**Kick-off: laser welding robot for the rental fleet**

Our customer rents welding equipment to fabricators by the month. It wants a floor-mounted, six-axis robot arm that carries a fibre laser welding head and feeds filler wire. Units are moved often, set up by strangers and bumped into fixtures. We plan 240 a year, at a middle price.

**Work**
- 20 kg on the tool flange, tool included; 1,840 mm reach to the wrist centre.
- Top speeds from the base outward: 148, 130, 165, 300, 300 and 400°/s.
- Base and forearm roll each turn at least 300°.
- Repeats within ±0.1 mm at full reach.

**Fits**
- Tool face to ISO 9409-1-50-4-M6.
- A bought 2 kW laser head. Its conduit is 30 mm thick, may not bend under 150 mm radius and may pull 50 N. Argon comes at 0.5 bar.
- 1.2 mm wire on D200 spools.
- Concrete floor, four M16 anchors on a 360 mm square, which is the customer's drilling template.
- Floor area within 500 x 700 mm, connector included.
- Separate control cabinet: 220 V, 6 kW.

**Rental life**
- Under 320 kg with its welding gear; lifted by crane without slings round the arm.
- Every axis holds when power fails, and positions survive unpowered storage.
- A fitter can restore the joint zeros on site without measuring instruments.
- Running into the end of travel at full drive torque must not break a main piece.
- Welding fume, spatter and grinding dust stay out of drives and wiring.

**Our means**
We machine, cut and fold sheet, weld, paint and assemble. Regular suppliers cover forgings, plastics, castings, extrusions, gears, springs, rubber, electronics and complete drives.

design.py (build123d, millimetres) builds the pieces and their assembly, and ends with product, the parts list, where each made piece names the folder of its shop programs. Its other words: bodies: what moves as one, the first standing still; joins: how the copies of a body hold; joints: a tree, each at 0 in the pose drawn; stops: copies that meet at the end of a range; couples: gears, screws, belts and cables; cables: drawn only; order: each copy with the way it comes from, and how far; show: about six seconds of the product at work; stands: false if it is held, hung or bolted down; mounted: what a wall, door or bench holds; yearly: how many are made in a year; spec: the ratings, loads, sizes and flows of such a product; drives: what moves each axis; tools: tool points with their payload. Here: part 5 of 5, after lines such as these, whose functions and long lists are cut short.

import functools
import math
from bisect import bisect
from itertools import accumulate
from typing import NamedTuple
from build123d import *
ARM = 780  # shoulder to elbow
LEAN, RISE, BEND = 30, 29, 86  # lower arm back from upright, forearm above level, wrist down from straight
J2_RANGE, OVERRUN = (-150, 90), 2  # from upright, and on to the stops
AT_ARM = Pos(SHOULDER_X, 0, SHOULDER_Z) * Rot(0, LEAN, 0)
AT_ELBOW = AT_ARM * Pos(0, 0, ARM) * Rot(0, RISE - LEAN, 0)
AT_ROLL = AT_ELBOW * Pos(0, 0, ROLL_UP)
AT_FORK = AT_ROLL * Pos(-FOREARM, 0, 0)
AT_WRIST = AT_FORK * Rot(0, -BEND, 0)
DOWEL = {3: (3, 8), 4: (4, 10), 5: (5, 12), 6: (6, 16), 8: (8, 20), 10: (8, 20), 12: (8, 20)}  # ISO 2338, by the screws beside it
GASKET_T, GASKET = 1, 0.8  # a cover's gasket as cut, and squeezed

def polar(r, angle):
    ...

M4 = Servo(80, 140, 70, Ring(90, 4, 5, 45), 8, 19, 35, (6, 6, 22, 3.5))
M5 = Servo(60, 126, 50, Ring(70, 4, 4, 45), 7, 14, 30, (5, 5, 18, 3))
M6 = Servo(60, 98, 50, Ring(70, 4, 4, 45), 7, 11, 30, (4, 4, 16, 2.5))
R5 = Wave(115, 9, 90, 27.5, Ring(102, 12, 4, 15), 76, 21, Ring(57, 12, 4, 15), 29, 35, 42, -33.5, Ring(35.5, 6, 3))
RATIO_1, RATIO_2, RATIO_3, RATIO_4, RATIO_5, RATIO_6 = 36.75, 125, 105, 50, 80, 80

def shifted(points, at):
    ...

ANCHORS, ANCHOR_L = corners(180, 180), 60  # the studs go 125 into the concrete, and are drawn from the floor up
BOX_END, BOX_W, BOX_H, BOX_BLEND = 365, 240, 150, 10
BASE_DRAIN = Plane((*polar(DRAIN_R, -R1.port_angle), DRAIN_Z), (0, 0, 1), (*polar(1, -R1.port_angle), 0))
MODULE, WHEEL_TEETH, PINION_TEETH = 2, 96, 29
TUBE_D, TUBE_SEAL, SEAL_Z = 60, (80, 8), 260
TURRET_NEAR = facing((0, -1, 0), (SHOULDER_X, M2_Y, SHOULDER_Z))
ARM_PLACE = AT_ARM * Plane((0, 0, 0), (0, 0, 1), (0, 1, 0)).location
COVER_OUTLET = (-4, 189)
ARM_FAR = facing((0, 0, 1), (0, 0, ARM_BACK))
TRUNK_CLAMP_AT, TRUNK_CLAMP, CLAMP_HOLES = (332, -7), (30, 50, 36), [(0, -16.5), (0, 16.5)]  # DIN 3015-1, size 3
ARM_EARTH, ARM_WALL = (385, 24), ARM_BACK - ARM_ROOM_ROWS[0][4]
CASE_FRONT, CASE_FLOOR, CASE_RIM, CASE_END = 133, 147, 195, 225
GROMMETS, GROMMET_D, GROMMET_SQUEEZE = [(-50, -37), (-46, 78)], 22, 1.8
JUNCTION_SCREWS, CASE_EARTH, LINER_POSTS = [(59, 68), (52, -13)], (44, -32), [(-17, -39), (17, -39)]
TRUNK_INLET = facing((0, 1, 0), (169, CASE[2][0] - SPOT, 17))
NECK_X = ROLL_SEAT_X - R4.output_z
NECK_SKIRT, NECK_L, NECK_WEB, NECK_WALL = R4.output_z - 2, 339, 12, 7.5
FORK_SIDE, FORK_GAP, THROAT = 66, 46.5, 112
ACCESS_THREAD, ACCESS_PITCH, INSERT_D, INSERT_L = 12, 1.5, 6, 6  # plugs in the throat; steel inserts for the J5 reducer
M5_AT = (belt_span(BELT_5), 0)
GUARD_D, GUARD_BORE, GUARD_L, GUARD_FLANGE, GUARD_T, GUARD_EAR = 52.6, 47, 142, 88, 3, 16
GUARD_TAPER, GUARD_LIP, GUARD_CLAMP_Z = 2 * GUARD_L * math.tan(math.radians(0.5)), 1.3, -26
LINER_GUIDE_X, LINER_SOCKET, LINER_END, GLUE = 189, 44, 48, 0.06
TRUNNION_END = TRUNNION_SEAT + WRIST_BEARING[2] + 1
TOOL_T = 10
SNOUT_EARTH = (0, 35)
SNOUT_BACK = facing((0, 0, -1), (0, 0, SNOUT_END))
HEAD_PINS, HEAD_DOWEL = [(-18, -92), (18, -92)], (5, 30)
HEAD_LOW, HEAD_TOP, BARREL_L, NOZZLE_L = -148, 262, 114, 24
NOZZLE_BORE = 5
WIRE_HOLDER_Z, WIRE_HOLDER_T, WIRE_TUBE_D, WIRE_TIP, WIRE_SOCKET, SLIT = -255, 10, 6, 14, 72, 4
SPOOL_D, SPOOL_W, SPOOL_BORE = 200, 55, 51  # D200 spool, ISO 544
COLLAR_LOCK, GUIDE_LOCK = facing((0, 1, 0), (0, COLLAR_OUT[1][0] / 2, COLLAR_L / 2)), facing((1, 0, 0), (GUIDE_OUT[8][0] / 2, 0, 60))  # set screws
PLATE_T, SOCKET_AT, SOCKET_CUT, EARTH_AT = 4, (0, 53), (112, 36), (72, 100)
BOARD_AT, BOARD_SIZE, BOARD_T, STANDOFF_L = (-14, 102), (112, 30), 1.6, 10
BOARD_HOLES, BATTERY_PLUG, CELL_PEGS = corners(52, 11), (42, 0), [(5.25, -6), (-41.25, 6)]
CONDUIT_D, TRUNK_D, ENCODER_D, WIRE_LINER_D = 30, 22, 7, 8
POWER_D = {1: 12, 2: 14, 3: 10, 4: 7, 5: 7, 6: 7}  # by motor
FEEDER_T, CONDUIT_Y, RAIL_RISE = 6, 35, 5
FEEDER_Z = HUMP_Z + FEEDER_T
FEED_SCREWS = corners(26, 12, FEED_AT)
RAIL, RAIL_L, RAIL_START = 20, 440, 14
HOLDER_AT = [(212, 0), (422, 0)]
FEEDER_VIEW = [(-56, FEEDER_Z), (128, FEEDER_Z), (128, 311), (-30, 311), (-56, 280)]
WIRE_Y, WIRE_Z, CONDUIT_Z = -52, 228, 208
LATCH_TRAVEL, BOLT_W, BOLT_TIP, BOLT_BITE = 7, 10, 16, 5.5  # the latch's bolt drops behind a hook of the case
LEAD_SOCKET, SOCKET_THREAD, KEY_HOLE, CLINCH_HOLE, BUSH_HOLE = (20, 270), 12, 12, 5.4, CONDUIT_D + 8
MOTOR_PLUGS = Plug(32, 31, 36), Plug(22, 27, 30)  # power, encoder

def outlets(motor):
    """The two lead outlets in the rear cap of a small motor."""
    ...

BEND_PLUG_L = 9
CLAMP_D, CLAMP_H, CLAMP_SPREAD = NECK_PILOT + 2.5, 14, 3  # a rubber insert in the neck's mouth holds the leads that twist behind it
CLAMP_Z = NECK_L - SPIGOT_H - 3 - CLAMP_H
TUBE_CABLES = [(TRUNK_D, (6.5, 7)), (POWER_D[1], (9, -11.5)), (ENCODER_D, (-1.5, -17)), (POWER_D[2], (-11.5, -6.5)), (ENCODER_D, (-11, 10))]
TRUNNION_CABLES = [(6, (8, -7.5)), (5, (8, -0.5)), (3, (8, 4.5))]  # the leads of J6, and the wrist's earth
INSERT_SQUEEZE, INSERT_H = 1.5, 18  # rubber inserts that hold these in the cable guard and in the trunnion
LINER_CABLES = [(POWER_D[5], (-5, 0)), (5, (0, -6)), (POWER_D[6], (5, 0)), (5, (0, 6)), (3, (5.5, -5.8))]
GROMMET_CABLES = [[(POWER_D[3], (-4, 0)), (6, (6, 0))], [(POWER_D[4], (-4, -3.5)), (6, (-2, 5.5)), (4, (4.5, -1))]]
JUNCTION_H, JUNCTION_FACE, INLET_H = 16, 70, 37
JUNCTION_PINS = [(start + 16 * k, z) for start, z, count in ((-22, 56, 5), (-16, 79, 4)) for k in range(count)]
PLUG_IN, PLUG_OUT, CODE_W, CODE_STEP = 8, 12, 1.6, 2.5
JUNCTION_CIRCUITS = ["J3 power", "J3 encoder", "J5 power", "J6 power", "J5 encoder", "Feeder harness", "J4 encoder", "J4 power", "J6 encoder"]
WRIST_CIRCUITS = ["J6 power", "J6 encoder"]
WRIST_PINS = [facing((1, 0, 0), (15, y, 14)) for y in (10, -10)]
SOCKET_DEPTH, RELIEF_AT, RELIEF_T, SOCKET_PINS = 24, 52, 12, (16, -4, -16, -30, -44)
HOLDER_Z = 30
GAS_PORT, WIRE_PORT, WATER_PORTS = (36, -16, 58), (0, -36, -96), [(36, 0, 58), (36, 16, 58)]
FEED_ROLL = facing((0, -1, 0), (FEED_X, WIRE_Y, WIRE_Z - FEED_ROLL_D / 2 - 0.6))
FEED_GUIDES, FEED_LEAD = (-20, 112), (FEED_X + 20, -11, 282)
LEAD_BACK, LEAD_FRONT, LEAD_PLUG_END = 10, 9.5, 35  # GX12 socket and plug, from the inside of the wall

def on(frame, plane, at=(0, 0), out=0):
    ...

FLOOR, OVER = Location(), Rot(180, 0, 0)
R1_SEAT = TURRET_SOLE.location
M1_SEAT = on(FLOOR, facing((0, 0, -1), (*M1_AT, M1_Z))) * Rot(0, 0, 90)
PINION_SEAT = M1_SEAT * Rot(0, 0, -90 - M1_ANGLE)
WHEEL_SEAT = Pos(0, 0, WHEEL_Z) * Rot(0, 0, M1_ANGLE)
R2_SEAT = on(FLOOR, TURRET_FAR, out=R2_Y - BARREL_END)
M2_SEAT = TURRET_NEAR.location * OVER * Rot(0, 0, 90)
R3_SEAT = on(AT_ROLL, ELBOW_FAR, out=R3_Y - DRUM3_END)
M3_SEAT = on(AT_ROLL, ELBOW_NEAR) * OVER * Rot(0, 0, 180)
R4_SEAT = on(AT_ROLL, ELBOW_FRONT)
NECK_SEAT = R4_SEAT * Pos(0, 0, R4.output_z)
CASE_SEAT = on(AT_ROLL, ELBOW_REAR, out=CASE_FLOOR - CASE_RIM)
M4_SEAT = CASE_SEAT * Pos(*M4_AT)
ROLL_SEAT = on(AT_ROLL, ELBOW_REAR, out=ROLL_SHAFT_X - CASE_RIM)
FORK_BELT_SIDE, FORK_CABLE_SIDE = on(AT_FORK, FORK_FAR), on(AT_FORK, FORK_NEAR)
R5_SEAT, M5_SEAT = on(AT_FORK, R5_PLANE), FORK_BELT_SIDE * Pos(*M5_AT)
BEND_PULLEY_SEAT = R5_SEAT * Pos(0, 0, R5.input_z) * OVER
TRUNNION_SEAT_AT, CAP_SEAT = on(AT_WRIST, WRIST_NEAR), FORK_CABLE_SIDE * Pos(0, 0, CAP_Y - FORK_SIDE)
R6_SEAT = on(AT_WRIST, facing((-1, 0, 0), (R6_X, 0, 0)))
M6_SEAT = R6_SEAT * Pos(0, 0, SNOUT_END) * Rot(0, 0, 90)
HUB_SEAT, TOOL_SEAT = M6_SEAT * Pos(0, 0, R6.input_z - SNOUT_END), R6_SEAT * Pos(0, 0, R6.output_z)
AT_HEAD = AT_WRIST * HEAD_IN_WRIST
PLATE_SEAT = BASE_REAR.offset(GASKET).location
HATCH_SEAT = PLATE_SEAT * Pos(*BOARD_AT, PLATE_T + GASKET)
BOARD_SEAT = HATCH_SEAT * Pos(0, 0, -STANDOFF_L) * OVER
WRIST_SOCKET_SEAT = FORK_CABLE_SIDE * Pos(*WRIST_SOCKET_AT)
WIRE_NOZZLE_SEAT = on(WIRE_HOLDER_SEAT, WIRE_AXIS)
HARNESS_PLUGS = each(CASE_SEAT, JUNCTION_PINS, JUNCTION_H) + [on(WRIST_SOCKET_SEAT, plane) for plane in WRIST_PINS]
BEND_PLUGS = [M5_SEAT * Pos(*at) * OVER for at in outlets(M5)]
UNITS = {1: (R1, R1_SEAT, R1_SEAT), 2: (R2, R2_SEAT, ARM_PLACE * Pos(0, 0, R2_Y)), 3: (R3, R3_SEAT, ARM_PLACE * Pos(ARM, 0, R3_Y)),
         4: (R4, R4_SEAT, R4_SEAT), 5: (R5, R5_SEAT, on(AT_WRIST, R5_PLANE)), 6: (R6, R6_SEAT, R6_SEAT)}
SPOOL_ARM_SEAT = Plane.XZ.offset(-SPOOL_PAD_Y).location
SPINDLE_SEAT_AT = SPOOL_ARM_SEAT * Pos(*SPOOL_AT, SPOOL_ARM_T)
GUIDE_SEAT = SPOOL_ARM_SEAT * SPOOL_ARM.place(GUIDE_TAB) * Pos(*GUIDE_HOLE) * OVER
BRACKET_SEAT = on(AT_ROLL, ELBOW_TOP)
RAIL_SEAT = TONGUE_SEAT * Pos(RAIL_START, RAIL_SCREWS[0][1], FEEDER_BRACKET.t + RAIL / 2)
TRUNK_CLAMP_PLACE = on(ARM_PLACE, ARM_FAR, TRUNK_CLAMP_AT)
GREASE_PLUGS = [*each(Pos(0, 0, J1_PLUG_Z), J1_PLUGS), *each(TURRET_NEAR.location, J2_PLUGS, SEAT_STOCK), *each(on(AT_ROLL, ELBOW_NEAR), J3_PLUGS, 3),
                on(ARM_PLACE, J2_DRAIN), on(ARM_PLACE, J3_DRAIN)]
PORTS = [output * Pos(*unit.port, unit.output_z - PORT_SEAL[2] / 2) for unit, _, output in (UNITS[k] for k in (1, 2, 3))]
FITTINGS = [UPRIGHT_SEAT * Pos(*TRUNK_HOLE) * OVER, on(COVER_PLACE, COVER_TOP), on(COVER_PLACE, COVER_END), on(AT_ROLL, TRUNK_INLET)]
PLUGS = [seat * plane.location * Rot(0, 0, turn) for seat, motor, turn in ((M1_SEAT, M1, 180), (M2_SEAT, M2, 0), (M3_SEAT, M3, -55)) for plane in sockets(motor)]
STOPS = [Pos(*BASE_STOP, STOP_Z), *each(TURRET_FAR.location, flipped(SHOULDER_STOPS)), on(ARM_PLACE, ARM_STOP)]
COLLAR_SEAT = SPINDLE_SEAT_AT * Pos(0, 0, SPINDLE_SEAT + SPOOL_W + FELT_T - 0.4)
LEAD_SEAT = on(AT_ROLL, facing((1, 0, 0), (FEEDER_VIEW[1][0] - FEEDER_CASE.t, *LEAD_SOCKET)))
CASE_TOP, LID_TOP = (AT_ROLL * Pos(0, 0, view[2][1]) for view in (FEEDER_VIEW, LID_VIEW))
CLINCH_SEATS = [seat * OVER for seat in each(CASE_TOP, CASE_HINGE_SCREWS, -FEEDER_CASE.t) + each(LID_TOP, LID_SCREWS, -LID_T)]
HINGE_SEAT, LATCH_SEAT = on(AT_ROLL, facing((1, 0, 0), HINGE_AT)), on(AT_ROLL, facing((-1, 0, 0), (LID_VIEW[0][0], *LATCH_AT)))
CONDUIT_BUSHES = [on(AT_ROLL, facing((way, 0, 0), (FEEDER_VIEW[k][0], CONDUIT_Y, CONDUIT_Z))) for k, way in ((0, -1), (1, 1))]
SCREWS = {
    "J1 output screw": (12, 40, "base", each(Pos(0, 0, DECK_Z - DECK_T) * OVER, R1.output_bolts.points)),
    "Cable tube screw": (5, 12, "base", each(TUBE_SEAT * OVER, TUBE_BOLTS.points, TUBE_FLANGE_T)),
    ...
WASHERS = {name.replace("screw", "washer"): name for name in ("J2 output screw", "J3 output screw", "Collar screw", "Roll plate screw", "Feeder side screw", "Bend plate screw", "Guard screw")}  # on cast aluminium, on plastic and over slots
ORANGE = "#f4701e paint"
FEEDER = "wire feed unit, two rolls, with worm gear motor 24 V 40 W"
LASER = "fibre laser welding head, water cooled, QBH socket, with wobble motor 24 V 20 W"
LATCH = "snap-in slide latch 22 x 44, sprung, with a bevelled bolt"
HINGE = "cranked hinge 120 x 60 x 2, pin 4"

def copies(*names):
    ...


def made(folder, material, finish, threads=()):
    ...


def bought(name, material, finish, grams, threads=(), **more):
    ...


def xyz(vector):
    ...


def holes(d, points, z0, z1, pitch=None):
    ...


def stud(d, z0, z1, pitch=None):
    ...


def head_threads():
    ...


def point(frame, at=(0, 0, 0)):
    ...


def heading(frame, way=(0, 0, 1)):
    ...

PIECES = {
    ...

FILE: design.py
    "Feeder case": made("feeder_case", "steel DC01", "#2b2b2e paint"),
    "Feeder lid": made("feeder_lid", "steel DC01", "#0a6fdc paint"),
    "Feeder pane": made("feeder_pane", "acrylic", "clear"),
    "Latch case": bought(LATCH, "PA6", "black plastic", 6),
    "Latch slide": bought(LATCH, "PA6", "black plastic", 2),
    "Case leaf": bought(HINGE, "mild steel S235", "blackened steel", 66),
    "Lid leaf": bought(HINGE, "mild steel S235", "blackened steel", 90),
    "Slide bush": bought("split snap-in guide bush, bore 33, for a 38 hole in 2 mm", "PA6", "black plastic", 5),
    "Hole plug": bought("snap-in blanking plug for a 12 hole in 2 mm", "LDPE", "black plastic", 0.7),
    "Feed unit": bought(FEEDER, "aluminium A380", "aluminium", 1700, holes(5, FEED_SCREWS, FEEDER_Z + 2, FEEDER_Z + 11)),
    "Feed roll": bought(FEEDER, "alloy steel", "bright steel", 150),
    "Feeder socket": bought("GX12 aviation panel socket, 2 pins, keyed, 125 V 5 A", "zinc", "nickel", 6, stud(SOCKET_THREAD, LEAD_FRONT, 0, 1)),
    "Feeder plug": bought("GX12 aviation cable plug, 2 contacts, keyed, 125 V 5 A", "zinc", "nickel", 13, holes(SOCKET_THREAD, [(0, 0)], 4.5, LEAD_FRONT, 1)),
    "Socket nut": bought("panel nut M12 x 1", "brass C360", "nickel", 1, holes(SOCKET_THREAD, [(0, 0)], 0, 2, 1)),
    "Clinch nut": {"bought": "CLINCH M4"},
    "Neck": made("neck", "aluminium A356", ORANGE),
    "Pressure ring": made("pressure_ring", "structural steel S355", "zinc steel"),
    "Collar dowel": {"bought": "ISO2338 {}x{}".format(*DOWEL[5])},
    "Access plug": bought("taper screw plug DIN 906 M12 x 1.5", "mild steel S235", "zinc steel", 6, stud(ACCESS_THREAD, 0, -8, ACCESS_PITCH)),
    "Thread insert": bought("solid steel thread insert M4 in M6, 6 long", "alloy steel", "zinc steel", 0.7, stud(INSERT_D, INSERT_L, 0) + holes(4, [(0, 0)], 0, INSERT_L)),
    "Liner flange": made("liner_flange", "aluminium 6061-T6", "aluminium"),
    "Liner tube": made("liner_tube", "aluminium 6061-T6", "aluminium"),
    "Fork": made("fork", "aluminium A356", ORANGE),
    "Side cover": made("side_cover", "aluminium A356", ORANGE),
    "Bend motor plate": made("bend_motor_plate", "mild steel S235", "zinc steel"),
    "J5 motor pulley": bought("timing pulley HTD 3M, 48 teeth, 9 mm belt, bore 14, keyway", "aluminium 6061-T6", "aluminium", 55),
    "Bend pulley": bought("timing pulley HTD 3M, 56 teeth, 9 mm belt, flange mounted", "aluminium 6061-T6", "aluminium", 30),
    "Bend belt": bought("timing belt HTD 3M, 9 wide, endless, 486 long, 162 teeth", "rubber", "black rubber", 11, flexible=True),
    "Bearing cap": made("bearing_cap", "aluminium 6061-T6", "aluminium"),
    "Wrist body": made("wrist_body", "aluminium A356", ORANGE),
    "Trunnion": made("trunnion", "steel C45", "blackened steel"),
    "Snout": made("snout", "aluminium 6061-T6", ORANGE),
    "Drive hub": made("drive_hub", "steel C45", "blackened steel"),
    "Tool flange": made("tool_flange", "steel C45", "nickel"),
    "Tool dowel": {"bought": "ISO2338 6x16"},
    "Head bracket": made("head_bracket", "aluminium 6061-T6", "aluminium"),
    "Head spacer": made("head_spacer", "aluminium 6061-T6", "black anodised aluminium"),
    "Head dowel": {"bought": "ISO2338 {}x{}".format(*HEAD_DOWEL)},
    "Wire holder": made("wire_holder", "aluminium 6061-T6", "aluminium"),
    "Wire nozzle": bought("wire feed nozzle 6 x 68, with changeable tip for 1.2 mm wire", "copper", "nickel", 14),
    "Wire set screw": {"bought": "ISO4026 M4x5"},
    "Laser head": bought(LASER, "aluminium 6061-T6", "#e4e4e0 anodised aluminium", 1700, head_threads()),
    "Collimator": bought(LASER, "aluminium 6061-T6", "black anodised aluminium", 300),
    "Fibre socket": bought(LASER, "stainless steel 304", "stainless steel", 250),
    "Nozzle tube": made("nozzle_tube", "aluminium 6061-T6", "aluminium", stud(16, 10, 2, 1) + holes(12, [(0, 0)], -BARREL_L, 12 - BARREL_L, 1)),
    "Nozzle": made("nozzle", "copper", "copper", stud(12, 8, 2, 1)),
    **{name: {"bought": f"ISO4762 M{size}x{length}"} for name, (size, length, *_) in SCREWS.items()},
    **{name: {"bought": f"ISO7089 M{SCREWS[screw][0]}"} for name, screw in WASHERS.items()},
}
JUNCTION_PLUGS, WRIST_PLUGS = [f"{circuit} plug-1" for circuit in JUNCTION_CIRCUITS], [f"{circuit} plug-2" for circuit in WRIST_CIRCUITS]
BODIES = {
    "base": ["Base-1", "Rating plate-1", *copies("Anchor stud"), *copies("Anchor nut"), *copies("Anchor washer"), "Base stop sleeve-1", "Base stop ring-1", "Connector plate-1", "Base socket-1",
        "Plate gasket-1", "Hatch gasket-1", "Battery hatch-1", "J1 dowel-2", "Drain plug-1", "Port O-ring-1",
        *copies("Earth nut"), "Base toothed washer-1", *copies("Standoff"), "Battery board-1", "Cable tube-1", "Tube O-ring-1", "J1 reducer output-1"],
    "turret": ["Stop sleeve-1", "Stop sleeve-2", "Stop ring-1", "Stop ring-2", "J1 dowel-1", "J2 dowel-1", "Turret-1", "J1 reducer case-1", "J1 O-ring-1", "J2 reducer case-1", "J2 O-ring-1", "Tube seal-1",
        "J1 motor-1", "J1 encoder-1", "J2 motor-1", "J2 encoder-1", "Motor O-ring-1", "Motor O-ring-2", "Motor plug-1", "Motor plug-2", "Encoder plug-1", "Encoder plug-2",
        "Grease plug-1", "Grease plug-2", "Grease plug-3", "Grease plug-4", "Harness bracket-1", "Conduit fitting-1", "Fitting nut-1", "Spool arm-1",
        "Spindle-1", "Spindle nut-1", "Spindle washer-1", "Brake felt-1", "Spool collar-1", "Collar set screw-1", "Spindle plug-1", "Wire guide-1", "Guide set screw-1",
        "Guide nut-1", "Wheel bearing outer-1", "Cable guard-1", "Turret cable clamp-1"],
    "elbow": ["Elbow toothed washer-1", "J3 reducer case-1", "J3 O-ring-1", "J3 motor-1", "J3 encoder-1", "J4 motor-1", "J4 encoder-1", "Motor O-ring-3", "Motor plug-3",
        "J3 dowel-1", "J4 dowel-1", "Elbow gasket-1", "Liner guide-1", *copies("Liner post"), *JUNCTION_PLUGS,
        "Encoder plug-3", "Grease plug-5", "Grease plug-6", "Conduit fitting-3", "Elbow housing-1", "Elbow cover-1", "J4 reducer case-1", "Roll bearing outer-1",
        "Roll motor plate-1", "Roll belt-1", "Harness junction-1", "Case grommet-1", "Upper case grommet-1", "Feeder bracket-1", "Conduit rail-1", *copies("Conduit holder"),
        "Feeder case-1", "Case leaf-1", *copies("Slide bush"), *copies("Hole plug"), "Feed unit-1", "Feeder socket-1",
        "Feeder plug-1", "Socket nut-1", "Clinch nut-1", "Clinch nut-2"],
    "lid": ["Feeder lid-1", "Feeder pane-1", "Lid leaf-1", "Latch case-1", "Clinch nut-3", "Clinch nut-4"],
    "latch": ["Latch slide-1"],
    "wrist": ["Wrist toothed washer-1", "J6 motor-1", "J6 encoder-1", "J5 reducer output-1", "J6 reducer case-1", "Wrist bearing inner-1", "Wrist body-1", "Trunnion-1", "Snout-1", "J5 dowel-2", "J6 dowel-1", "Wrist cable clamp-1"],
    "forearm": ["Cable clamp-1", "J5 motor-1", "J5 encoder-1", "J4 reducer output-1", "J5 reducer case-1", "Wrist bearing outer-1", "Neck-1", "Liner flange-1", "Liner tube-1", "Fork-1",
        *copies("Side cover"), "Bend motor plate-1", "Bend belt-1", "Bearing cap-1", "J4 dowel-2", "J5 dowel-1", *WRIST_PLUGS,
        *copies("Pressure ring", "Collar dowel", "Access plug", "Thread insert", "Side gasket", "Wrist socket", "Bend motor plug", "Bend encoder plug")],
    "j1 wheel": ["J1 reducer input-1", "Centre wheel-1", "Wheel bearing inner-1"],
    "arm": ["J2 reducer output-1", "J3 reducer output-1", "Swivel fitting-1", "Conduit fitting-2", "Lower arm-1", "Harness cover-1", "Elbow stop sleeve-1", "Elbow stop ring-1", "Harness gasket-1", "J2 dowel-2", "J3 dowel-2",
        "Trunk clamp-1", "Arm toothed washer-1", "Grease plug-7", "Grease plug-8", "Port O-ring-2", "Port O-ring-3"],
    "j2 rotor": ["J2 reducer input-1", "J2 rotor-1", "J2 key-1"],
    "j3 rotor": ["J3 reducer input-1", "J3 rotor-1", "J3 key-1"],
    "j1 rotor": ["Pinion-1", "J1 rotor-1", "J1 key-1", "End washer-1"],
    "j4 rotor": ["J4 rotor-1", "J4 key-1", "End washer-2", "J4 motor pulley-1"],
    "j5 rotor": ["J5 rotor-1", "J5 key-1", "Small end washer-1", "J5 motor pulley-1"],
    "j6 rotor": ["J6 rotor-1", "J6 key-1", "J6 reducer input-1", "Drive hub-1"],
    "spool": ["Spool-1", "Wire coil-1"],
    "j4 shaft": ["J4 reducer input-1", "Roll shaft-1", "Roll bearing inner-1", "Roll key-1", "Roll pulley-1", "Roll circlip-1"],
    "j5 shaft": ["J5 reducer input-1", "Bend pulley-1"],
    "flange": ["J6 reducer output-1", "Tool flange-1", "Tool dowel-1", "Head bracket-1", "Head spacer-1", "Laser head-1", "Collimator-1", "Fibre socket-1", "Nozzle tube-1", "Nozzle-1",
        "J6 dowel-2", *copies("Head dowel", "Wire holder", "Wire nozzle", "Wire set screw")],
    "feed roll": ["Feed roll-1"],
}
for name, (_, _, carrier, _) in SCREWS.items():
    BODIES[carrier] += copies(name, *(washer for washer, screw in WASHERS.items() if screw == name))


def put(frame, travel, *names, way=(0, 0, 1)):
    """The pieces come along the frame's z, or along way in that frame."""
    return {"put": [copy for name in names for copy in ([name] if name[0] == "@" else copies(name))], "from": heading(frame, way), "travel": travel}


def first(*names):
    return {"put": copies(*names)}


def drive_in(name, part=slice(None)):
    """Screws that stand the same way."""
    _, length, _, places = SCREWS[name]
    return {"put": copies(name)[part], "from": heading(places[part][0]), "travel": length + 3}


def with_washers(name):
    washer = name.replace("screw", "washer")
    return [{**drive_in(name), "put": copies(washer), "travel": 5}, drive_in(name)]


def group(name, *steps):
    return {"group": name, "steps": list(steps)}


def reducer(k):
    return [f"J{k} reducer {part}" for part in ("case", "output", "input")]


def dowelled(k):
    unit, case, output = UNITS[k]
    return [put(case, 14, f"J{k} dowel-1", way=(0, 0, 1) if unit is R5 else BACK), put(output, 14, f"J{k} dowel-2", *([f"Port O-ring-{k}"] if k <= len(PORTS) else []))]


def keyed_motor(k, seat):
    return [first(f"J{k} motor", f"J{k} encoder", f"J{k} rotor"), put(seat, 10, f"J{k} key", way=(1, 0, 0))]


def stretched(*names):
    return {"put": copies(*names), "in_place": "wound"}


def cycloid_drive(k, seat, motor_seat):
    return [group(f"J{k} reducer", first(*reducer(k)[:2]), *dowelled(k), put(seat, 40, f"J{k} O-ring", way=BACK)), put(seat, 100, f"@J{k} reducer"), drive_in(f"J{k} case screw"),
            group(f"J{k} motor", *keyed_motor(k, motor_seat), put(motor_seat, 60, f"Motor O-ring-{k}"), put(motor_seat, 60, f"J{k} reducer input"), drive_in(f"J{k} gear screw")), put(motor_seat, 160, f"@J{k} motor", way=BACK), drive_in(f"J{k} motor screw")]


def plug_in(k):
    return put(PLUGS[2 * k - 1], 15, f"Motor plug-{k}", f"Encoder plug-{k}")


BACK = (0, 0, -1)
ORDER = [
    first("Base"), put(FLOOR, 10, "Rating plate", way=(0, -1, 0)), put(BASE_DRAIN.location, 14, "Drain plug"), put(FLOOR, 15, "Base stop sleeve", "Base stop ring"), drive_in("J1 stop screw"),
    group("turret", first("Turret"),
          group("J1 reducer", first(*reducer(1)), *dowelled(1), put(FLOOR, 40, "J1 O-ring"), put(FLOOR, 10, "Centre wheel"), drive_in("Centre wheel screw"),
                put(FLOOR, 14, "Wheel bearing inner", "Wheel bearing outer")),
          put(R1_SEAT, 90, "@J1 reducer"), drive_in("J1 case screw"), group("tube", first("Cable tube"), put(FLOOR, 135, "Tube O-ring")), put(R1_SEAT, 150, "@tube"), drive_in("Cable tube screw"), put(FLOOR, 15, "Tube seal"),
          put(FLOOR, GUARD_L + 10, "Cable guard"), *with_washers("Guard screw"), put(FLOOR, 36, "Turret cable clamp"),
          put(FLOOR, 12, "Grease plug-1", "Grease plug-2"), put(TURRET_NEAR.location, 60, "Grease plug-3", "Grease plug-4"),
          *cycloid_drive(2, R2_SEAT, M2_SEAT), plug_in(2), *[put(R2_SEAT, 20, f"Stop sleeve-{k}", f"Stop ring-{k}") for k in (1, 2)], drive_in("J2 stop screw"),
          group("J1 motor", *keyed_motor(1, PINION_SEAT), put(PINION_SEAT, 60, "Motor O-ring-1"), put(PINION_SEAT, 55, "Pinion"), put(PINION_SEAT, 5, "End washer-1"), drive_in("Pinion screw")),
          put(FLOOR, 90, "@J1 motor"), drive_in("J1 motor screw"), plug_in(1)),
    put(FLOOR, 60, "@turret"), drive_in("J1 output screw"),
    group("connector plate", first("Connector plate"), put(PLATE_SEAT, 72, "Base socket"), drive_in("Base socket screw"), drive_in("Earth screw"), put(PLATE_SEAT, 20, "Base toothed washer"), put(PLATE_SEAT, 20, "Earth nut-1"), put(PLATE_SEAT, 15, "Earth nut-2")),
    put(PLATE_SEAT, 5, "Plate gasket"), put(PLATE_SEAT, 72, "@connector plate"), drive_in("Connector plate screw"),
    group("hatch", first("Battery hatch"), put(BOARD_SEAT, 5, "Standoff"), drive_in("Standoff screw"), put(BOARD_SEAT, 5, "Battery board"), drive_in("Board screw")),
    put(HATCH_SEAT, 30, "Hatch gasket"), put(HATCH_SEAT, 45, "@hatch"), drive_in("Hatch screw"),
    put(FLOOR, 10, "Harness bracket"), drive_in("Harness bracket screw"), put(FITTINGS[0], 15, "Conduit fitting-1"), put(FITTINGS[0], 10, "Fitting nut", way=BACK),
    group("lower arm", first("Lower arm"), put(STOPS[3], 14, "Elbow stop sleeve", "Elbow stop ring"), drive_in("J3 stop screw"), put(GREASE_PLUGS[6], 12, "Grease plug-7"), put(GREASE_PLUGS[7], 14, "Grease plug-8")),
    put(ARM_PLACE, 45, "@lower arm"), *with_washers("J2 output screw"),
    group("elbow", first("Elbow housing"), put(R3_SEAT, 12, "Grease plug-5", "Grease plug-6", way=BACK), *cycloid_drive(3, R3_SEAT, M3_SEAT), plug_in(3),
          group("J4 reducer", first(*reducer(4)), *dowelled(4), put(ROLL_SEAT, 10, "Roll shaft"), drive_in("Roll shaft screw")), put(R4_SEAT, 280, "@J4 reducer"), drive_in("J4 case screw"),
          # a draw bolt through the hollow shaft pulls the inner ring on, so that the reducer takes no force
          put(CASE_SEAT, 60, "Roll bearing inner", "Roll bearing outer"), put(ROLL_SEAT, 8, "Roll key", way=(1, 0, 0)), put(CASE_SEAT, 55, "Roll pulley"), put(CASE_SEAT, 15, "Roll circlip"),
          put(CASE_SEAT, 70, "Case grommet", "Upper case grommet"), put(CASE_SEAT, 55, "Harness junction"), drive_in("Junction screw"), put(CASE_SEAT, 55, "Elbow toothed washer"), drive_in("Elbow earth screw"),
          group("J4 motor", *keyed_motor(4, M4_SEAT), put(M4_SEAT, 40, "Roll motor plate"), drive_in("J4 motor screw"), put(M4_SEAT, 35, "J4 motor pulley"), put(M4_SEAT, 5, "End washer-2"), drive_in("J4 pulley screw")),
          put(M4_SEAT, 200, "@J4 motor"), stretched("Roll belt"), *with_washers("Roll plate screw")),
    put(ARM_PLACE, 30, "@elbow", way=BACK), *with_washers("J3 output screw"),
    group("neck", first("Neck"), put(NECK_SEAT, 105, "Liner flange", way=BACK), put(NECK_SEAT, 100, "Liner tube", way=BACK), put(NECK_SEAT, NECK_L, "Pressure ring")), put(NECK_SEAT, 340, "@neck"), drive_in("J4 output screw"),
    put(CASE_SEAT, 55, "Liner post"), put(CASE_SEAT, 12, "Liner guide"), drive_in("Liner guide screw"), put(NECK_SEAT, 30, "Cable clamp"),
    group("fork", first("Fork"), put(FORK_BELT_SIDE, 22, "Thread insert"), put(NECK_SEAT, 14, "Collar dowel", way=BACK)), put(NECK_SEAT, 15, "@fork"), *with_washers("Collar screw"), put(NECK_SEAT, 14, "Access plug"),
    put(AT_FORK, 150, "Wrist body", way=(-1, 0, 0)), group("J5 reducer", first(*reducer(5)), *dowelled(5)), put(FORK_BELT_SIDE, 35, "@J5 reducer"), drive_in("J5 case screw"), drive_in("J5 output screw"),
    put(CAP_SEAT, 35, "Trunnion"), drive_in("Trunnion screw"), group("bearing cap", first("Bearing cap"), put(CAP_SEAT, 12, "Wrist bearing inner", "Wrist bearing outer", way=BACK)),
    put(CAP_SEAT, 20, "@bearing cap"), drive_in("Bearing cap screw"), put(BEND_PULLEY_SEAT, 10, "Bend pulley"), drive_in("Bend pulley screw"),
    group("J5 motor", *keyed_motor(5, M5_SEAT), put(M5_SEAT, 35, "Bend motor plate"), drive_in("J5 motor screw"), put(M5_SEAT, 30, "J5 motor pulley"), put(M5_SEAT, 10, "Small end washer"), drive_in("J5 pulley screw")),
    put(M5_SEAT, 140, "@J5 motor"), stretched("Bend belt"), *with_washers("Bend plate screw"),
    group("snout", first("Snout"), group("J6 reducer", first(*reducer(6)), *dowelled(6), put(HUB_SEAT, 15, "Drive hub", way=BACK), drive_in("Drive hub screw")), put(R6_SEAT, 50, "@J6 reducer"), drive_in("J6 case screw"),
          group("J6 motor", *keyed_motor(6, M6_SEAT)), put(M6_SEAT, 35, "@J6 motor", way=BACK), drive_in("J6 motor screw"), put(R6_SEAT, 5, "Wrist toothed washer", way=BACK), drive_in("Wrist earth screw"),
          put(TOOL_SEAT, 8, "Tool flange"), drive_in("Tool flange screw")),
    put(R6_SEAT, 120, "@snout"), drive_in("Snout screw"),
    put(FORK_CABLE_SIDE, 10, "Wrist socket"), drive_in("Wrist socket screw"), put(HARNESS_PLUGS[-1], 10, *WRIST_PLUGS), put(BEND_PLUGS[0], 10, "Bend motor plug", "Bend encoder plug"), put(CAP_SEAT, 26, "Wrist cable clamp"),
    put(FORK_BELT_SIDE, 45, "Side gasket-1"), put(FORK_BELT_SIDE, 45, "Side cover-1"), drive_in("Side cover screw", slice(6)),
    put(FORK_CABLE_SIDE, 45, "Side gasket-2"), put(FORK_CABLE_SIDE, 45, "Side cover-2"), drive_in("Side cover screw", slice(6, 12)),
    put(FITTINGS[3], 15, "Conduit fitting-3"), put(CASE_SEAT, 45, *JUNCTION_PLUGS), put(CASE_SEAT, 20, "Elbow gasket"), put(CASE_SEAT, 20, "Elbow cover"), drive_in("Elbow cover screw"),
    put(ARM_PLACE, 10, "Trunk clamp", "Arm toothed washer"), drive_in("Trunk clamp screw"), drive_in("Arm earth screw"),
    put(ARM_PLACE, 45, "Harness gasket"), put(ARM_PLACE, 45, "Harness cover"), drive_in("Harness cover screw"), put(FITTINGS[1], 15, "Swivel fitting"), put(FITTINGS[2], 15, "Conduit fitting-2"),
    put(BRACKET_SEAT, 90, "Feeder bracket"), drive_in("Feeder bracket screw"), *with_washers("Feeder side screw"), put(RAIL_SEAT, 10, "Conduit rail"), drive_in("Rail screw"), put(RAIL_SEAT, 10, "Conduit holder"), drive_in("Holder screw"),
    group("feeder", first("Feeder case"), put(CLINCH_SEATS[0], 5, "Clinch nut-1", "Clinch nut-2"),
          put(CONDUIT_BUSHES[0], 12, "Slide bush-1"), put(CONDUIT_BUSHES[1], 12, "Slide bush-2"), put(LEAD_SEAT, 14, "Feeder socket", way=BACK), put(LEAD_SEAT, 12, "Socket nut"), put(LEAD_SEAT, 12, "Feeder plug"),
          put(AT_ROLL, 140, "Feed unit", "Feed roll", way=(0, -1, 0)), drive_in("Feed unit screw")),
    put(BRACKET_SEAT, 12, "@feeder"), put(BRACKET_SEAT, 180, "Feeder case screw"), put(BRACKET_SEAT, 8, "Hole plug"),
    group("lid", first("Feeder lid"), put(CLINCH_SEATS[2], 5, "Clinch nut-3", "Clinch nut-4"), put(AT_ROLL, 100, "Feeder pane", way=(0, 1, 0)), put(LATCH_SEAT, 14, "Latch case", "Latch slide")),
    put(LID_TOP, 180, "@lid"), put(LID_TOP, 10, "Case leaf", "Lid leaf"), drive_in("Hinge screw"), drive_in("Lid screw"),
    group("spool holder", first("Spool arm"), put(SPINDLE_SEAT_AT, 10, "Spindle"), put(SPINDLE_SEAT_AT, 80, "Spindle washer"), drive_in("Spindle screw"), put(SPINDLE_SEAT_AT, 14, "Spindle nut", way=BACK), put(GUIDE_SEAT, 18, "Wire guide"), put(GUIDE_SEAT, 12, "Guide nut", way=BACK),
          put(on(GUIDE_SEAT, GUIDE_LOCK), 8, "Guide set screw")),
    put(SPOOL_ARM_SEAT, 15, "@spool holder"), drive_in("Spool arm screw"), put(SPOOL_ARM_SEAT, 95, "Spool", "Wire coil"), put(SPOOL_ARM_SEAT, 40, "Brake felt"), put(SPOOL_ARM_SEAT, 40, "Spool collar"),
    put(on(COLLAR_SEAT, COLLAR_LOCK), 16, "Collar set screw"), put(SPOOL_ARM_SEAT, 28, "Spindle plug"),
    group("head", first("Laser head", "Collimator", "Fibre socket"), put(AT_HEAD, 14, "Nozzle tube", way=BACK), put(AT_HEAD, 20, "Wire holder", way=BACK), drive_in("Wire holder screw"), put(AT_HEAD, 12, "Nozzle", way=BACK),
          put(WIRE_NOZZLE_SEAT, 55, "Wire nozzle"), put(AT_HEAD, 8, "Wire set screw", way=(1, 0, 0)),
          group("bracket", first("Head bracket"), put(AT_HEAD, 14, "Head dowel", way=(-1, 0, 0)), put(AT_HEAD, 22, "Head spacer", way=(-1, 0, 0)), put(TOOL_SEAT, 12, "Tool dowel", way=BACK)),
          put(AT_HEAD, 25, "@bracket", way=(1, 0, 0)), drive_in("Head screw")),
    put(TOOL_SEAT, 15, "@head"), drive_in("Head bracket screw"),
    put(FLOOR, 30, "Anchor stud"), *[{"put": [copy], "path": [[0, 0, 45], [0, math.copysign(200, y), 0]]} for name in ("Anchor washer", "Anchor nut") for copy, (_, y) in zip(copies(name), ANCHORS)],
]


def via(carrier, frame, *stations):
    """Stations of a cable in a frame: a place (x, y, z), or a place and the way that it runs there."""
    return [(carrier, point(frame, s[0]), heading(frame, s[1])) if len(s) == 2 else (carrier, point(frame, s), None) for s in stations]


def cable(d, *runs, finish="black rubber"):
    stations = [station for run in runs for station in run]
    through = []
    for k, (carrier, at, way) in enumerate(stations):
        if way is None:
            before, after = (Vector(b[1]) - Vector(a[1]) for a, b in (stations[k - 1:k + 1], stations[k:k + 2]))
            way = xyz((before / before.length ** 2 + after / after.length ** 2).normalized())
        through.append([carrier, at, way])
    return {"d": d, "finish": finish, "through": through}


PX, NX, PY, NY, PZ, NZ = (1, 0, 0), (-1, 0, 0), (0, 1, 0), (0, -1, 0), (0, 0, 1), (0, 0, -1)
EARTH = "#9bb820 plastic"
SOCKET_FACE = BOX_END + GASKET + PLATE_T
SPIRAL_R, SPIRAL_FROM, SPIRAL_TO = (36, 51), 990 - BEND, 125  # inner and outer radius, and the angles of its ends about the trunnion
SOCKET_BACK, PLUG_TOP, CREST = SOCKET_FACE - SOCKET_DEPTH, CASE_FLOOR + JUNCTION_H + PLUG_OUT, CASE_END - 10


def circling(centre, r, angles, z, way=1):
    """Stations on a level circle, or on a spiral if r is a list; way -1 runs clockwise."""
    radii = r if isinstance(r, list) else [r] * len(angles)
    return [((*shifted([polar(radius, angle)], centre)[0], z), (*polar(way, angle + 90), 0)) for radius, angle in zip(radii, angles)]


def bending_up(x, y, z, r, angles, way=1):
    """Stations of a bend from +y to +z about the line through (y, z); way -1 runs from +z to +y, over that line."""
    return [((x, y + way * polar(r, angle)[1], z - way * polar(r, angle)[0]), (0, *polar(1, angle))) for angle in angles]


def up_the_tube(k):
    """From a module of the base's socket through its clamp, round a loose loop in the drum, and up to the clamp in the cable guard. The 1.1 m between the clamps take the twist of J1."""
    level, pin, (x, y), r = SOCKET_AT[1], SOCKET_PINS[k], TUBE_CABLES[k][1], 3 * TRUNK_D
    clamp, top = SOCKET_FACE - RELIEF_AT - RELIEF_T, SEAL_Z + GUARD_CLAMP_Z
    loop = circling((100 - 2 * r, 20), 100 + x, (90, 135, 180), level - y) + circling((-r, -r), r + x, range(180, 361, 45), level - y) + bending_up(x, -r, level + r, r + y, (45, 90))
    return via("base", FLOOR, ((SOCKET_BACK, pin, level), NX), ((clamp, pin, level), NX), ((clamp - 80, pin, level - y), NX), *loop) + via("turret", FLOOR, ((x, y, top), PZ), ((x, y, top + INSERT_H), PZ))


def into_plug(carrier, k):
    plug = MOTOR_PLUGS[k % 2]
    return via(carrier, PLUGS[k], ((plug.length, 0, plug.height), NX))


def through_fitting(carrier, k, way):
    return via(carrier, FITTINGS[k], *(((0, 0, z), (0, 0, way)) for z in (-12, 26)[::way]))


def across_the_case(start, end, crest, radius, x):
    """From the back of a plug on the junction, over in two bends, and down to x."""
    way = (Vector(0, *end) - Vector(0, *start)).normalized()
    tops = [(tuple(Vector(crest, *at) + way * side * radius), tuple(way)) for at, side in ((start, 1), (end, -1))]
    return via("elbow", AT_ROLL, ((PLUG_TOP, *start), PX), ((crest - radius, *start), PX), *tops, ((crest - radius, *end), NX), ((x, *end), NX))


def through_grommet(pin, grommet, k, crest, radius):
    return across_the_case(JUNCTION_PINS[pin], shifted([GROMMET_CABLES[grommet][k][1]], GROMMETS[grommet])[0], crest, radius, CASE_FLOOR - 21)


def down_the_forearm(k):
    """Through the liner and the neck, in which the lead twists, and through the clamp in the neck's mouth."""
    y, z = LINER_CABLES[k][1]
    return via("forearm", AT_ROLL, ((NECK_X - LINER_END, y, z), NX), *(((NECK_X - CLAMP_Z - out, CLAMP_SPREAD * y, CLAMP_SPREAD * z), NX) for out in (0, CLAMP_H)))


def to_the_wrist(pin, k):
    return across_the_case(JUNCTION_PINS[pin], LINER_CABLES[k][1], CREST, 23, CASE_FLOOR) + down_the_forearm(k)


def to_bend_motor(k, z):
    x, end = M5_AT[0] + outlets(M5)[k][0], FORK_SIDE + outlets(M5)[k][2] - BEND_PLUG_L
    return via("forearm", AT_FORK, (290, -28, z), ((236, -68, z), (-0.7, -0.7, 0)), ((x + 24, end - 24, z * k / 2), (-1, 0, -0.3 * k * z / 20)), ((x, end, 0), PY))


def to_wrist_socket(k, way):
    return via("forearm", AT_FORK, (290, -14, 20 * way), ((225, -62, 26 * way), (-1, -0.7, 0)), ((170, -80, 24 * way), (-1, 0, -0.15 * way))) + via("forearm", HARNESS_PLUGS[len(JUNCTION_PINS) + k], ((0, 0, PLUG_OUT), NZ))


def clock_spring(k):
    """Under the fork's near cover the leads of J6 lie side by side in a spiral of two turns, which J5 winds up and lets out: they bend, and don't twist. It ends in the trunnion's clamp."""
    (x, y), turn, rise, reach = TRUNNION_CABLES[k][1], 18, 33, 14.5
    level, angles = rise + reach - y, range(SPIRAL_FROM, SPIRAL_TO + 20, -45)
    radii = [SPIRAL_R[0] + (SPIRAL_R[1] - SPIRAL_R[0]) * (angle - SPIRAL_TO) / (SPIRAL_FROM - SPIRAL_TO) for angle in angles]
    inner = circling((x - turn, reach), turn, (SPIRAL_TO, 85, 42), level, -1) + [(at, tuple(-v for v in way)) for at, way in bending_up(x, reach, rise, reach - y, (0, 45, 90), -1)]
    return (via("forearm", TRUNNION_SEAT_AT, *circling((0, 0), radii, angles, level, -1))
            + via("wrist", TRUNNION_SEAT_AT, *inner, ((x, y, TRUNNION_END + 1), NZ), ((x, y, TRUNNION_END + 1 - INSERT_H), NZ)))


def to_flange_motor(k, *lead_in):
    """The motor's own lead, from its grip in the wrist's socket."""
    x, y, z = outlets(M6)[k]
    return (via("forearm", WRIST_SOCKET_SEAT * WRIST_PINS[k].location, ((0, 0, -30), NZ)) + via("forearm", FORK_CABLE_SIDE, *lead_in) + clock_spring(k)
            + via("wrist", M6_SEAT, ((x, 19, z - 19), NY), ((x, 5.5, z - 13.5), (0, -1, 1)), ((x, y, z), PZ)))


def to_snout():
    return (via("forearm", AT_FORK, (300, 12, -22), (250, -14, -38), ((215, -64, -31), (-1, -0.9, 0)), ((150, -87, -36), NX), ((70, -87, -40), (-1, 0, -0.2))) + clock_spring(2)
            + via("wrist", AT_WRIST, ((4, -20, 24), (-0.5, 1, 0.8)), ((-30, 0, 34.5), NX)) + via("wrist", R6_SEAT * SNOUT_BACK.location, ((*SNOUT_EARTH, 3.5), NZ)))


def along_conduit(y, lift):
    """The arch from the rail to the head."""
    return (via("elbow", RAIL_SEAT, *(((x, CONDUIT_Y - y, RAIL / 2 + HOLDER_Z + lift), PX) for x, _ in HOLDER_AT)) + via("elbow", AT_ROLL, (-713, y - 10, 296 + lift))
            + via("forearm", AT_ROLL, (-880, y - 22, 360 + lift), (-1070, y - 32, 302 + lift)))

def on_the_floor():
    """The spare length of the laser's conduit lies in a loose coil, and pays out as the arm reaches and turns."""
    (x, y), r, low = (120, 900), 230, CONDUIT_D / 2
    return via("base", FLOOR, ((x - r, y + 2 * r, low), NY), *(((*shifted([polar(r + angle / 18 - 10, angle)], (x, y))[0], low + CONDUIT_D * (angle > 450)), (*polar(1, angle + 90), 0)) for angle in range(180, 600, 90)))


def hose(port, finish):
    """From the end of the conduit to a nipple of the head."""
    x, y, _ = port
    return cable(6, via("flange", AT_HEAD, ((16, y / 2, HEAD_TOP + 4), (1, y / 40, -0.5)), ((x + 2, y, 215), NZ), (port, NZ)), finish=finish)


# Supply and signals come from the controller's cabinet, which holds the fuses and the residual current breaker, to the base's socket; its stop button drops the drives' contactor and the brakes.
#   220 V three-phase from the cabinet's six servo drivers, through 70 A modules of the base's socket:
#     J1 11 A (33 peak), 4 x 2.5 mm2, 60 A plug;  J2 16 A (48), 4 x 4 mm2, 60 A plug;  J3 8 A (24), 4 x 1.5 mm2, 30 A junction and 60 A plug
#     J4 4.2 A (13), 4 x 0.75 mm2, 30 A junction;  J5 2.6 A (8), 4 x 0.5 mm2, 30 A junction and 12 A plug;  J6 1.6 A (5), 4 x 0.5 mm2, 30 A junction and wrist socket
#   24 V, 4 A from the cabinet's brake outputs: two cores in each motor's power cable
#   24 V, 3 A from the cabinet's feeder driver: the feed motor, by the trunk, the junction and the feeder's socket
#   5 V, 1 A from the drivers' encoder inputs, and 3.6 V from the battery board while the power is off: each motor's encoder cable. The cell is changed with the power on
#   Protective earth: from the base's socket to its stud, by the trunk to the lower arm's screw and the elbow's stud, and on to the wrist's; each motor's earth core bonds the casting that its flange is screwed to
#   J1 and J2 have cables of their own; J3 to J6 and the feeder share the trunk as far as the elbow's junction. Cables are drawn in before their crimped contacts are latched into the plugs
#   The laser conduit carries the fibre with its break loop, cooling water, gas and the wobble motor's lead from the laser's cabinet to the head. It is held only at the head: it slides in the rail's rings and the feeder's bushes,
#     so the wrist draws what it needs, and the length that hangs behind the elbow draws it back
#   The trunk turns freely in the fitting on the J2 axis, and twists over the 0.85 m from the turret's bracket to the clamp in the lower arm; it is laid straight at the middle of J2's range
#   The wire liner's loop is 2.4 m long; the spool's guide and the feeder are 1.7 m apart at most
CABLES = [
    cable(TRUNK_D, up_the_tube(0), via("turret", FLOOR, ((14, 27, 301), (0.35, 0.93, 1)), ((31, 72, 321), (0.35, 0.93, 0))), through_fitting("turret", 0, 1), via("turret", FLOOR, (5, 275, 322), ((-110, 345, 400), (-0.75, 0.1, 0.65))),
          through_fitting("arm", 1, -1), via("arm", ARM_PLACE, ((22, 0, 155), (1, 0, -1)), ((76, -2, 132), PX), ((168, -7, 132), PX)),
          via("arm", TRUNK_CLAMP_PLACE, *(((way * TRUNK_CLAMP[0] / 2, 0, TRUNK_CLAMP[2] / 2), PX) for way in (-1, 1))), via("arm", ARM_PLACE, ((620, *COVER_OUTLET), PX)), through_fitting("arm", 2, 1),
          via("arm", ARM_PLACE, ((ARM - 5, 28, 194), (1, 0.9, 0.15))), via("elbow", AT_ROLL, ((125, 240, -108), (1, 0.25, 0.45)), ((182, 208, -14), (0.05, -0.75, 0.65))), through_fitting("elbow", 3, -1),
          via("elbow", FITTINGS[3], ((0, 0, JUNCTION_FACE - TRUNK_INLET.origin.Y), NZ))),
    cable(POWER_D[1], up_the_tube(1), via("turret", FLOOR, ((11, -15, 300), (0.06, -0.15, 1)), (22, -52, 425), ((58, -98, 476), (1, -0.7, 0))), into_plug("turret", 0)),
    cable(ENCODER_D, up_the_tube(2), via("turret", FLOOR, ((-1, -22, 300), (0, -0.2, 1)), (8, -74, 430), ((88, -116, 500), (1, -0.2, 0))), into_plug("turret", 1)),
    cable(POWER_D[2], up_the_tube(3), via("turret", FLOOR, ((-24, -18, 296), (-0.75, -0.65, 1)), ((-56, -46, 314), (-1, -0.85, 0)), ((-150, -118, 296), (-1, -0.2, 0)), ((-202, -123, 350), PZ), ((-211, -166, 393), (-0.25, -1, 0))), into_plug("turret", 2)),
    cable(ENCODER_D, up_the_tube(4), via("turret", FLOOR, ((-19, 5, 312), (-0.5, -0.45, 1)), ((-52, -26, 334), (-1, -0.9, 0)), ((-140, -100, 306), (-1, -0.7, 0)), ((-180, -126, 340), PZ), ((-180, -127, 356), PZ), ((-177, -160, 389), NY)), into_plug("turret", 3)),
    cable(POWER_D[3], through_grommet(0, 0, 0, CREST - 3, 33), via("elbow", AT_ROLL, (60, -86, -40), (-20, -128, -36), (-82, -168, -56)), into_plug("elbow", 4)),
    cable(6, through_grommet(1, 0, 1, CREST - 8, 20), via("elbow", AT_ROLL, (58, -78, -52), (-24, -124, -54), (-82, -158, -92)), into_plug("elbow", 5)),
    cable(POWER_D[4], through_grommet(7, 1, 0, CREST - 4, 24), via("elbow", AT_ROLL, ((86, -54, 58), NX), (20, -62, 68), (-34, -84, 70), ((-40, -102, 40), (0.4, -0.3, -1))), via("elbow", M4_SEAT, (outlets(M4)[0], PZ))),
    cable(6, through_grommet(6, 1, 1, CREST - 12, 20), via("elbow", AT_ROLL, ((104, -52, 96), (-1, -0.25, 0.8)), ((66, -60, 106), (-1, -0.1, 0)), (6, -68, 102), (-40, -88, 84), ((-48, -116, 44), (0.3, -0.2, -1))), via("elbow", M4_SEAT, (outlets(M4)[1], PZ))),
    cable(4, across_the_case(JUNCTION_PINS[5], shifted([GROMMET_CABLES[1][2][1]], GROMMETS[1])[0], PLUG_TOP + 14, 12.5, CASE_FLOOR - 21), via("elbow", AT_ROLL, ((110, -36, 94), PZ), (128, -32, 124), (168, -12, 190), (184, 14, 248)),
          via("elbow", LEAD_SEAT, ((0, 0, LEAD_PLUG_END), NZ))),
    cable(4, via("elbow", LEAD_SEAT, ((0, 0, -LEAD_BACK), NZ)), via("elbow", AT_ROLL, ((94, 22, 286), (-0.3, -0.1, 1)), ((80, 3, 301), (-0.6, -1, -0.2)), (FEED_LEAD, NZ))),
    cable(POWER_D[5], to_the_wrist(2, 0), to_bend_motor(0, 2)), cable(5, to_the_wrist(4, 1), to_bend_motor(1, -12)),
    cable(POWER_D[6], to_the_wrist(3, 2), to_wrist_socket(0, 1)), cable(5, to_the_wrist(8, 3), to_wrist_socket(1, -1)),
    cable(TRUNNION_CABLES[0][0], to_flange_motor(0, ((63, 4, 17), (-1, -1, 0.4)), ((56, -13, 25), (-0.2, -1, 0.45)), ((37, -41, 33), (-1, -0.8, 0)))),
    cable(TRUNNION_CABLES[1][0], to_flange_motor(1, ((62, -16, 14), (-1, -0.9, 0.1)), ((37, -41, 24), (-1, -0.8, 0.2)))),
    cable(4, via("arm", TRUNK_CLAMP_PLACE, ((TRUNK_CLAMP[0] / 2, TRUNK_D / 2 + 2, TRUNK_CLAMP[2] / 2), PX)), via("arm", on(ARM_PLACE, ARM_FAR, ARM_EARTH), ((-4, -3, 3), (1, 0.7, 0))), finish=EARTH),
    cable(3, via("base", BOARD_SEAT, ((*BATTERY_PLUG, BOARD_T), PZ), ((*BATTERY_PLUG, 22), PZ)), via("base", FLOOR, ((270, 44, 96), NX), ((246, 42, 74), NZ), ((270, 38, SOCKET_AT[1]), PX), ((SOCKET_BACK, 36, SOCKET_AT[1]), PX))),
    cable(5, via("base", FLOOR, ((SOCKET_BACK, 48, SOCKET_AT[1]), NX), ((318, 60, 76), (0, 0.5, 1)), ((BOX_END - 6, *EARTH_AT), PX)), finish=EARTH),
    cable(3, via("elbow", AT_ROLL, ((CASE_FLOOR + 28, 44, -3), NZ), ((CASE_FLOOR + 22, 44, -25), (-0.7, 0, -0.7)), ((CASE_FLOOR + 6, *CASE_EARTH), NX)), finish=EARTH),
    cable(3, via("elbow", AT_ROLL, ((CASE_FLOOR + INLET_H, 50, 5), PX), ((CREST - 6, 36, 1), (0, -1, -0.25)), ((CREST - 6, 19, -3), (0, -1, -0.25)), ((CREST - 22, *LINER_CABLES[4][1]), NX)), down_the_forearm(4), to_snout(), finish=EARTH),
    cable(CONDUIT_D, on_the_floor(), via("base", FLOOR, ((60, 600, 60), (1, -0.75, 0.15))), via("turret", FLOOR, ((265, 370, 330), (0.08, -0.25, 1)), (250, 305, 580)),
          via("arm", FLOOR, (330, 280, 835), (432, 262, 1060)), via("elbow", AT_ROLL, ((285, 200, 110), (0.25, -0.55, 0.8)), ((262, 85, 190), (-0.7, -0.7, 0.3))),
          via("elbow", CONDUIT_BUSHES[1], ((0, 0, 0), NZ)), via("elbow", CONDUIT_BUSHES[0], ((0, 0, 0), PZ)), along_conduit(CONDUIT_Y, 0), via("flange", AT_HEAD, ((14, 0, HEAD_TOP + 130), (-0.3, 0, -1)), ((0, 0, HEAD_TOP), NZ))),
    hose(GAS_PORT, "#e06020 plastic"), *[hose(port, "#dfe3e6 plastic") for port in WATER_PORTS],
    cable(5, via("flange", AT_HEAD, ((0, 16, HEAD_TOP - 6), (0, 1, -0.6)), ((0, 42, 200), NZ), ((0, 42, 96), NZ))),
    cable(1.2, via("turret", SPINDLE_SEAT_AT, ((SPOOL_D / 2 - 6.5, -10, 41), (0.15, 1, 0))), via("turret", GUIDE_SEAT, ((0, 0, -14), PZ), ((0, 0, 50), PZ)), finish="bright steel"),
    cable(WIRE_LINER_D, via("turret", GUIDE_SEAT, ((0, 0, 50), PZ), ((0, 0, 92), PZ)), via("turret", FLOOR, (365, -244, 755), (570, -275, 812), (860, -470, 820), (1160, -640, 880)),
          via("elbow", FLOOR, (1250, -600, 1030), (1010, -340, 1160), (710, -105, 1265)), via("elbow", AT_ROLL, ((FEEDER_VIEW[1][0] + 40, WIRE_Y, WIRE_Z), NX), ((FEED_GUIDES[1], WIRE_Y, WIRE_Z), NX))),
    cable(6, via("elbow", AT_ROLL, ((FEED_GUIDES[0], WIRE_Y, WIRE_Z), NX), ((FEEDER_VIEW[0][0] - 10, WIRE_Y, WIRE_Z), NX)), along_conduit(CONDUIT_Y - 27, 0),
          via("flange", AT_HEAD, ((14, -22, HEAD_TOP + 130), (-0.3, 0, -1)), ((0, WIRE_PORT[1], 200), NZ), (WIRE_PORT, NZ))),
    cable(6, via("flange", AT_HEAD, ((*WIRE_PORT[:2], WIRE_PORT[2] - 22), NZ), ((0, -49, HEAD_LOW - 45), NZ)), via("flange", WIRE_NOZZLE_SEAT, ((0, 0, WIRE_SOCKET + 10), NZ), ((0, 0, WIRE_SOCKET), NZ))),
    cable(1.2, via("flange", WIRE_NOZZLE_SEAT, ((0, 0, WIRE_TIP), NZ), ((0, 0, 0), NZ)), finish="bright steel"),
]


def hinge(name, carrier, moves, frame, axis=(0, 0, 1), **more):
    return {"name": name, "type": "hinge", "on": carrier, "moves": moves, "at": point(frame), "axis": heading(frame, axis), **more}


def geared(follows, drive, ratio, k):
    return {"follows": follows, "drive": drive, "ratio": ratio, "between": copies(f"J{k} reducer input", f"J{k} reducer output"), "unit": True}


def servo(k, rated, peak, speed):
    return {"joint": f"j{k}", "by": copies(f"J{k} motor", f"J{k} rotor"), "rated": rated, "peak": peak, "speed": speed, "brake": True}


ACROSS = (0, 1, 0)
LID_OPEN = 186.5  # past its dead centre, the feeder's lid lies back on the case
product = {
    "name": "Six-axis 2 kW fibre laser welding robot, 20 kg, 1840 mm",
    "yearly": 240,
    "pieces": PIECES,
    "bodies": BODIES,
    "joins": [["Rating plate-1", "Base-1", "glue"], ["Feeder pane-1", "Feeder lid-1", "glue"], ["Liner tube-1", "Liner flange-1", "glue"], ["Liner flange-1", "Neck-1", "glue"], ["Latch case-1", "Feeder lid-1", "snap"],
              *[[plug, "Feeder case-1", "snap"] for plug in copies("Hole plug", "Slide bush")], *[[nut, "Feeder case-1" if nut in BODIES["elbow"] else "Feeder lid-1", "press"] for nut in copies("Clinch nut")],
              ["Turret cable clamp-1", "Cable guard-1", "press"], ["Wrist cable clamp-1", "Trunnion-1", "press"],
              ["Spindle plug-1", "Spindle-1", "press"], ["Tube seal-1", "Turret-1", "press"], ["Cable clamp-1", "Neck-1", "press"], *[[grommet, "Elbow housing-1", "press"] for grommet in copies("Case grommet", "Upper case grommet")],
              ["Tool dowel-1", "Head bracket-1", "press"], ["Roll bearing inner-1", "Roll shaft-1", "press"],
              ["Wheel bearing inner-1", "J1 reducer input-1", "press"], ["Wrist bearing outer-1", "Bearing cap-1", "press"], ["Collar dowel-1", "Fork-1", "press"], ["Wire holder-1", "Nozzle tube-1", "clamp"],
              *[[f"J{k} dowel-{n}", f"J{k} reducer {part}-1", "press"] for k in UNITS for n, part in ((1, "case"), (2, "output"))], *[[dowel, "Head bracket-1", "press"] for dowel in copies("Head dowel")],
              *[[plug, "Harness junction-1", "snap"] for plug in JUNCTION_PLUGS], *[[plug, "Wrist socket-1", "snap"] for plug in WRIST_PLUGS]],
    # The ranges are the arm's own. With this head on the flange, the controller's interference zones keep the laser's conduit off the fork and its bends over R 150:
    # J5 goes to 20 above straight while J4 and J6 stand within 5 of zero, and otherwise stays 10 below straight; J6 stays within 100 while the wrist is bent down by more than 60,
    # and J4 and J6 together within half a turn each way.
    "joints": [
        hinge("j1", "base", "turret", R1_SEAT, BACK, range=[-170, 170]),
        hinge("j2", "turret", "arm", AT_ARM, ACROSS, range=[limit - LEAN for limit in J2_RANGE]),
        hinge("j3", "arm", "elbow", AT_ELBOW, ACROSS, range=[-80 - RISE + LEAN, 90 - RISE + LEAN]),
        hinge("j4", "elbow", "forearm", R4_SEAT, range=[-170, 170]),
        hinge("j5", "forearm", "wrist", AT_FORK, ACROSS, range=[BEND - 125, BEND + 125]),
        hinge("j6", "wrist", "flange", R6_SEAT, range=[-360, 360]),
        hinge("j1 wheel", "turret", "j1 wheel", WHEEL_SEAT), hinge("j1 rotor", "turret", "j1 rotor", M1_SEAT, BACK), hinge("j2 rotor", "turret", "j2 rotor", M2_SEAT), hinge("j3 rotor", "elbow", "j3 rotor", M3_SEAT),
        hinge("j4 shaft", "elbow", "j4 shaft", R4_SEAT), hinge("j4 rotor", "elbow", "j4 rotor", M4_SEAT, BACK), hinge("j5 shaft", "forearm", "j5 shaft", R5_SEAT, BACK), hinge("j5 rotor", "forearm", "j5 rotor", M5_SEAT),
        hinge("j6 rotor", "wrist", "j6 rotor", M6_SEAT), hinge("feed", "elbow", "feed roll", on(AT_ROLL, FEED_ROLL)),
        hinge("spool", "turret", "spool", SPINDLE_SEAT_AT, holds_by=["Brake felt-1", "Spool-1"]),
        hinge("lid", "elbow", "lid", HINGE_SEAT, BACK, range=[0, LID_OPEN], after={"latch": LATCH_TRAVEL}, holds_by=["Latch slide-1", "Feeder case-1"]),
        {**hinge("latch", "lid", "latch", LATCH_SEAT, NY, range=[0, LATCH_TRAVEL], holds_by=["Latch case-1", "Latch slide-1"]), "type": "slide"},
    ],
    "stops": [{"joint": "lid", "at": 0, "between": ["Feeder lid-1", "Feeder case-1"]}, {"joint": "lid", "at": LID_OPEN, "between": ["Feeder lid-1", "Hole plug-1"]}],
    "couples": [
        geared("j1 wheel", "j1", -RATIO_1, 1), {"follows": "j1 rotor", "drive": "j1 wheel", "ratio": -WHEEL_TEETH / PINION_TEETH, "between": ["Pinion-1", "Centre wheel-1"]},
        geared("j2 rotor", "j2", RATIO_2, 2), geared("j3 rotor", "j3", -RATIO_3, 3),
        geared("j4 shaft", "j4", -RATIO_4, 4), {"follows": "j4 rotor", "drive": "j4 shaft", "between": ["J4 motor pulley-1", "Roll pulley-1"], "belt": "Roll belt-1"},
        geared("j5 shaft", "j5", -RATIO_5, 5), {"follows": "j5 rotor", "drive": "j5 shaft", "between": ["J5 motor pulley-1", "Bend pulley-1"], "belt": "Bend belt-1"},
        geared("j6 rotor", "j6", -RATIO_6, 6),
    ],
    # The lower of motor x ratio x efficiency and the reducer's own rating. The peaks are for stops in an emergency: in work an axis takes 0.5 s to reach its speed. The controller holds J2 to 2000.
    "drives": [servo(1, 920, 2450, 148), servo(2, 1460, 4000, 130), servo(3, 600, 1500, 165), servo(4, 108, 324, 300), servo(5, 63, 137, 300), servo(6, 22, 43, 400),
               {"joint": "feed", "by": ["Feed unit-1", "Feed roll-1"], "rated": 2, "peak": 4, "speed": 480, "brake": False}],
    "tools": [{"on": "Tool flange-1", "at": point(TOOL_SEAT, (0, 0, TOOL_T)), "payload_kg": 20}],
    "cables": CABLES,
    "order": ORDER,
    "show": [{"move": {"j1": -35, "j2": -55, "j3": -10, "j4": 15, "j5": 62}, "seconds": 1.6}, {"move": {"j1": -30, "j2": -68, "j3": 8, "j4": 20, "j5": 56, "j6": 25}, "seconds": 0.8},
             {"move": {"j1": 30, "j4": -20, "j6": -25, "feed": 900, "spool": 192}, "seconds": 2.2, "steady": True}, {"move": {"j1": 15, "j2": -25, "j3": 76, "j4": 60, "j5": 10, "j6": 0}, "seconds": 1.2},
             {"move": {"j1": 0, "j2": 0, "j3": 0, "j4": 0, "j5": 0}, "seconds": 1.2}],
    "stands": False,
    # The concrete holds the anchors, and their nuts hold the base down; the floor is no piece
    "mounted": ["Base-1", *copies("Anchor stud")],
    # The mass is an estimate: 230 kg of arm, and 18 kg of head, feeder, spool and brackets.
    "spec": {"grams": 248000, "volts": 220, "watts": 6000, "loads": [{"on": "Tool flange-1", "newtons": 200, "way": [0, 0, -1], "at": point(TOOL_SEAT, (0, 0, TOOL_T))}],
             "flows": [{"of": "argon", "bar": 0.5, "in": point(AT_HEAD, (0, 0, HEAD_LOW)), "out": point(AT_HEAD, (0, 0, HEAD_LOW - BARREL_L - NOZZLE_L + 2)), "bore": NOZZLE_BORE}]},
}
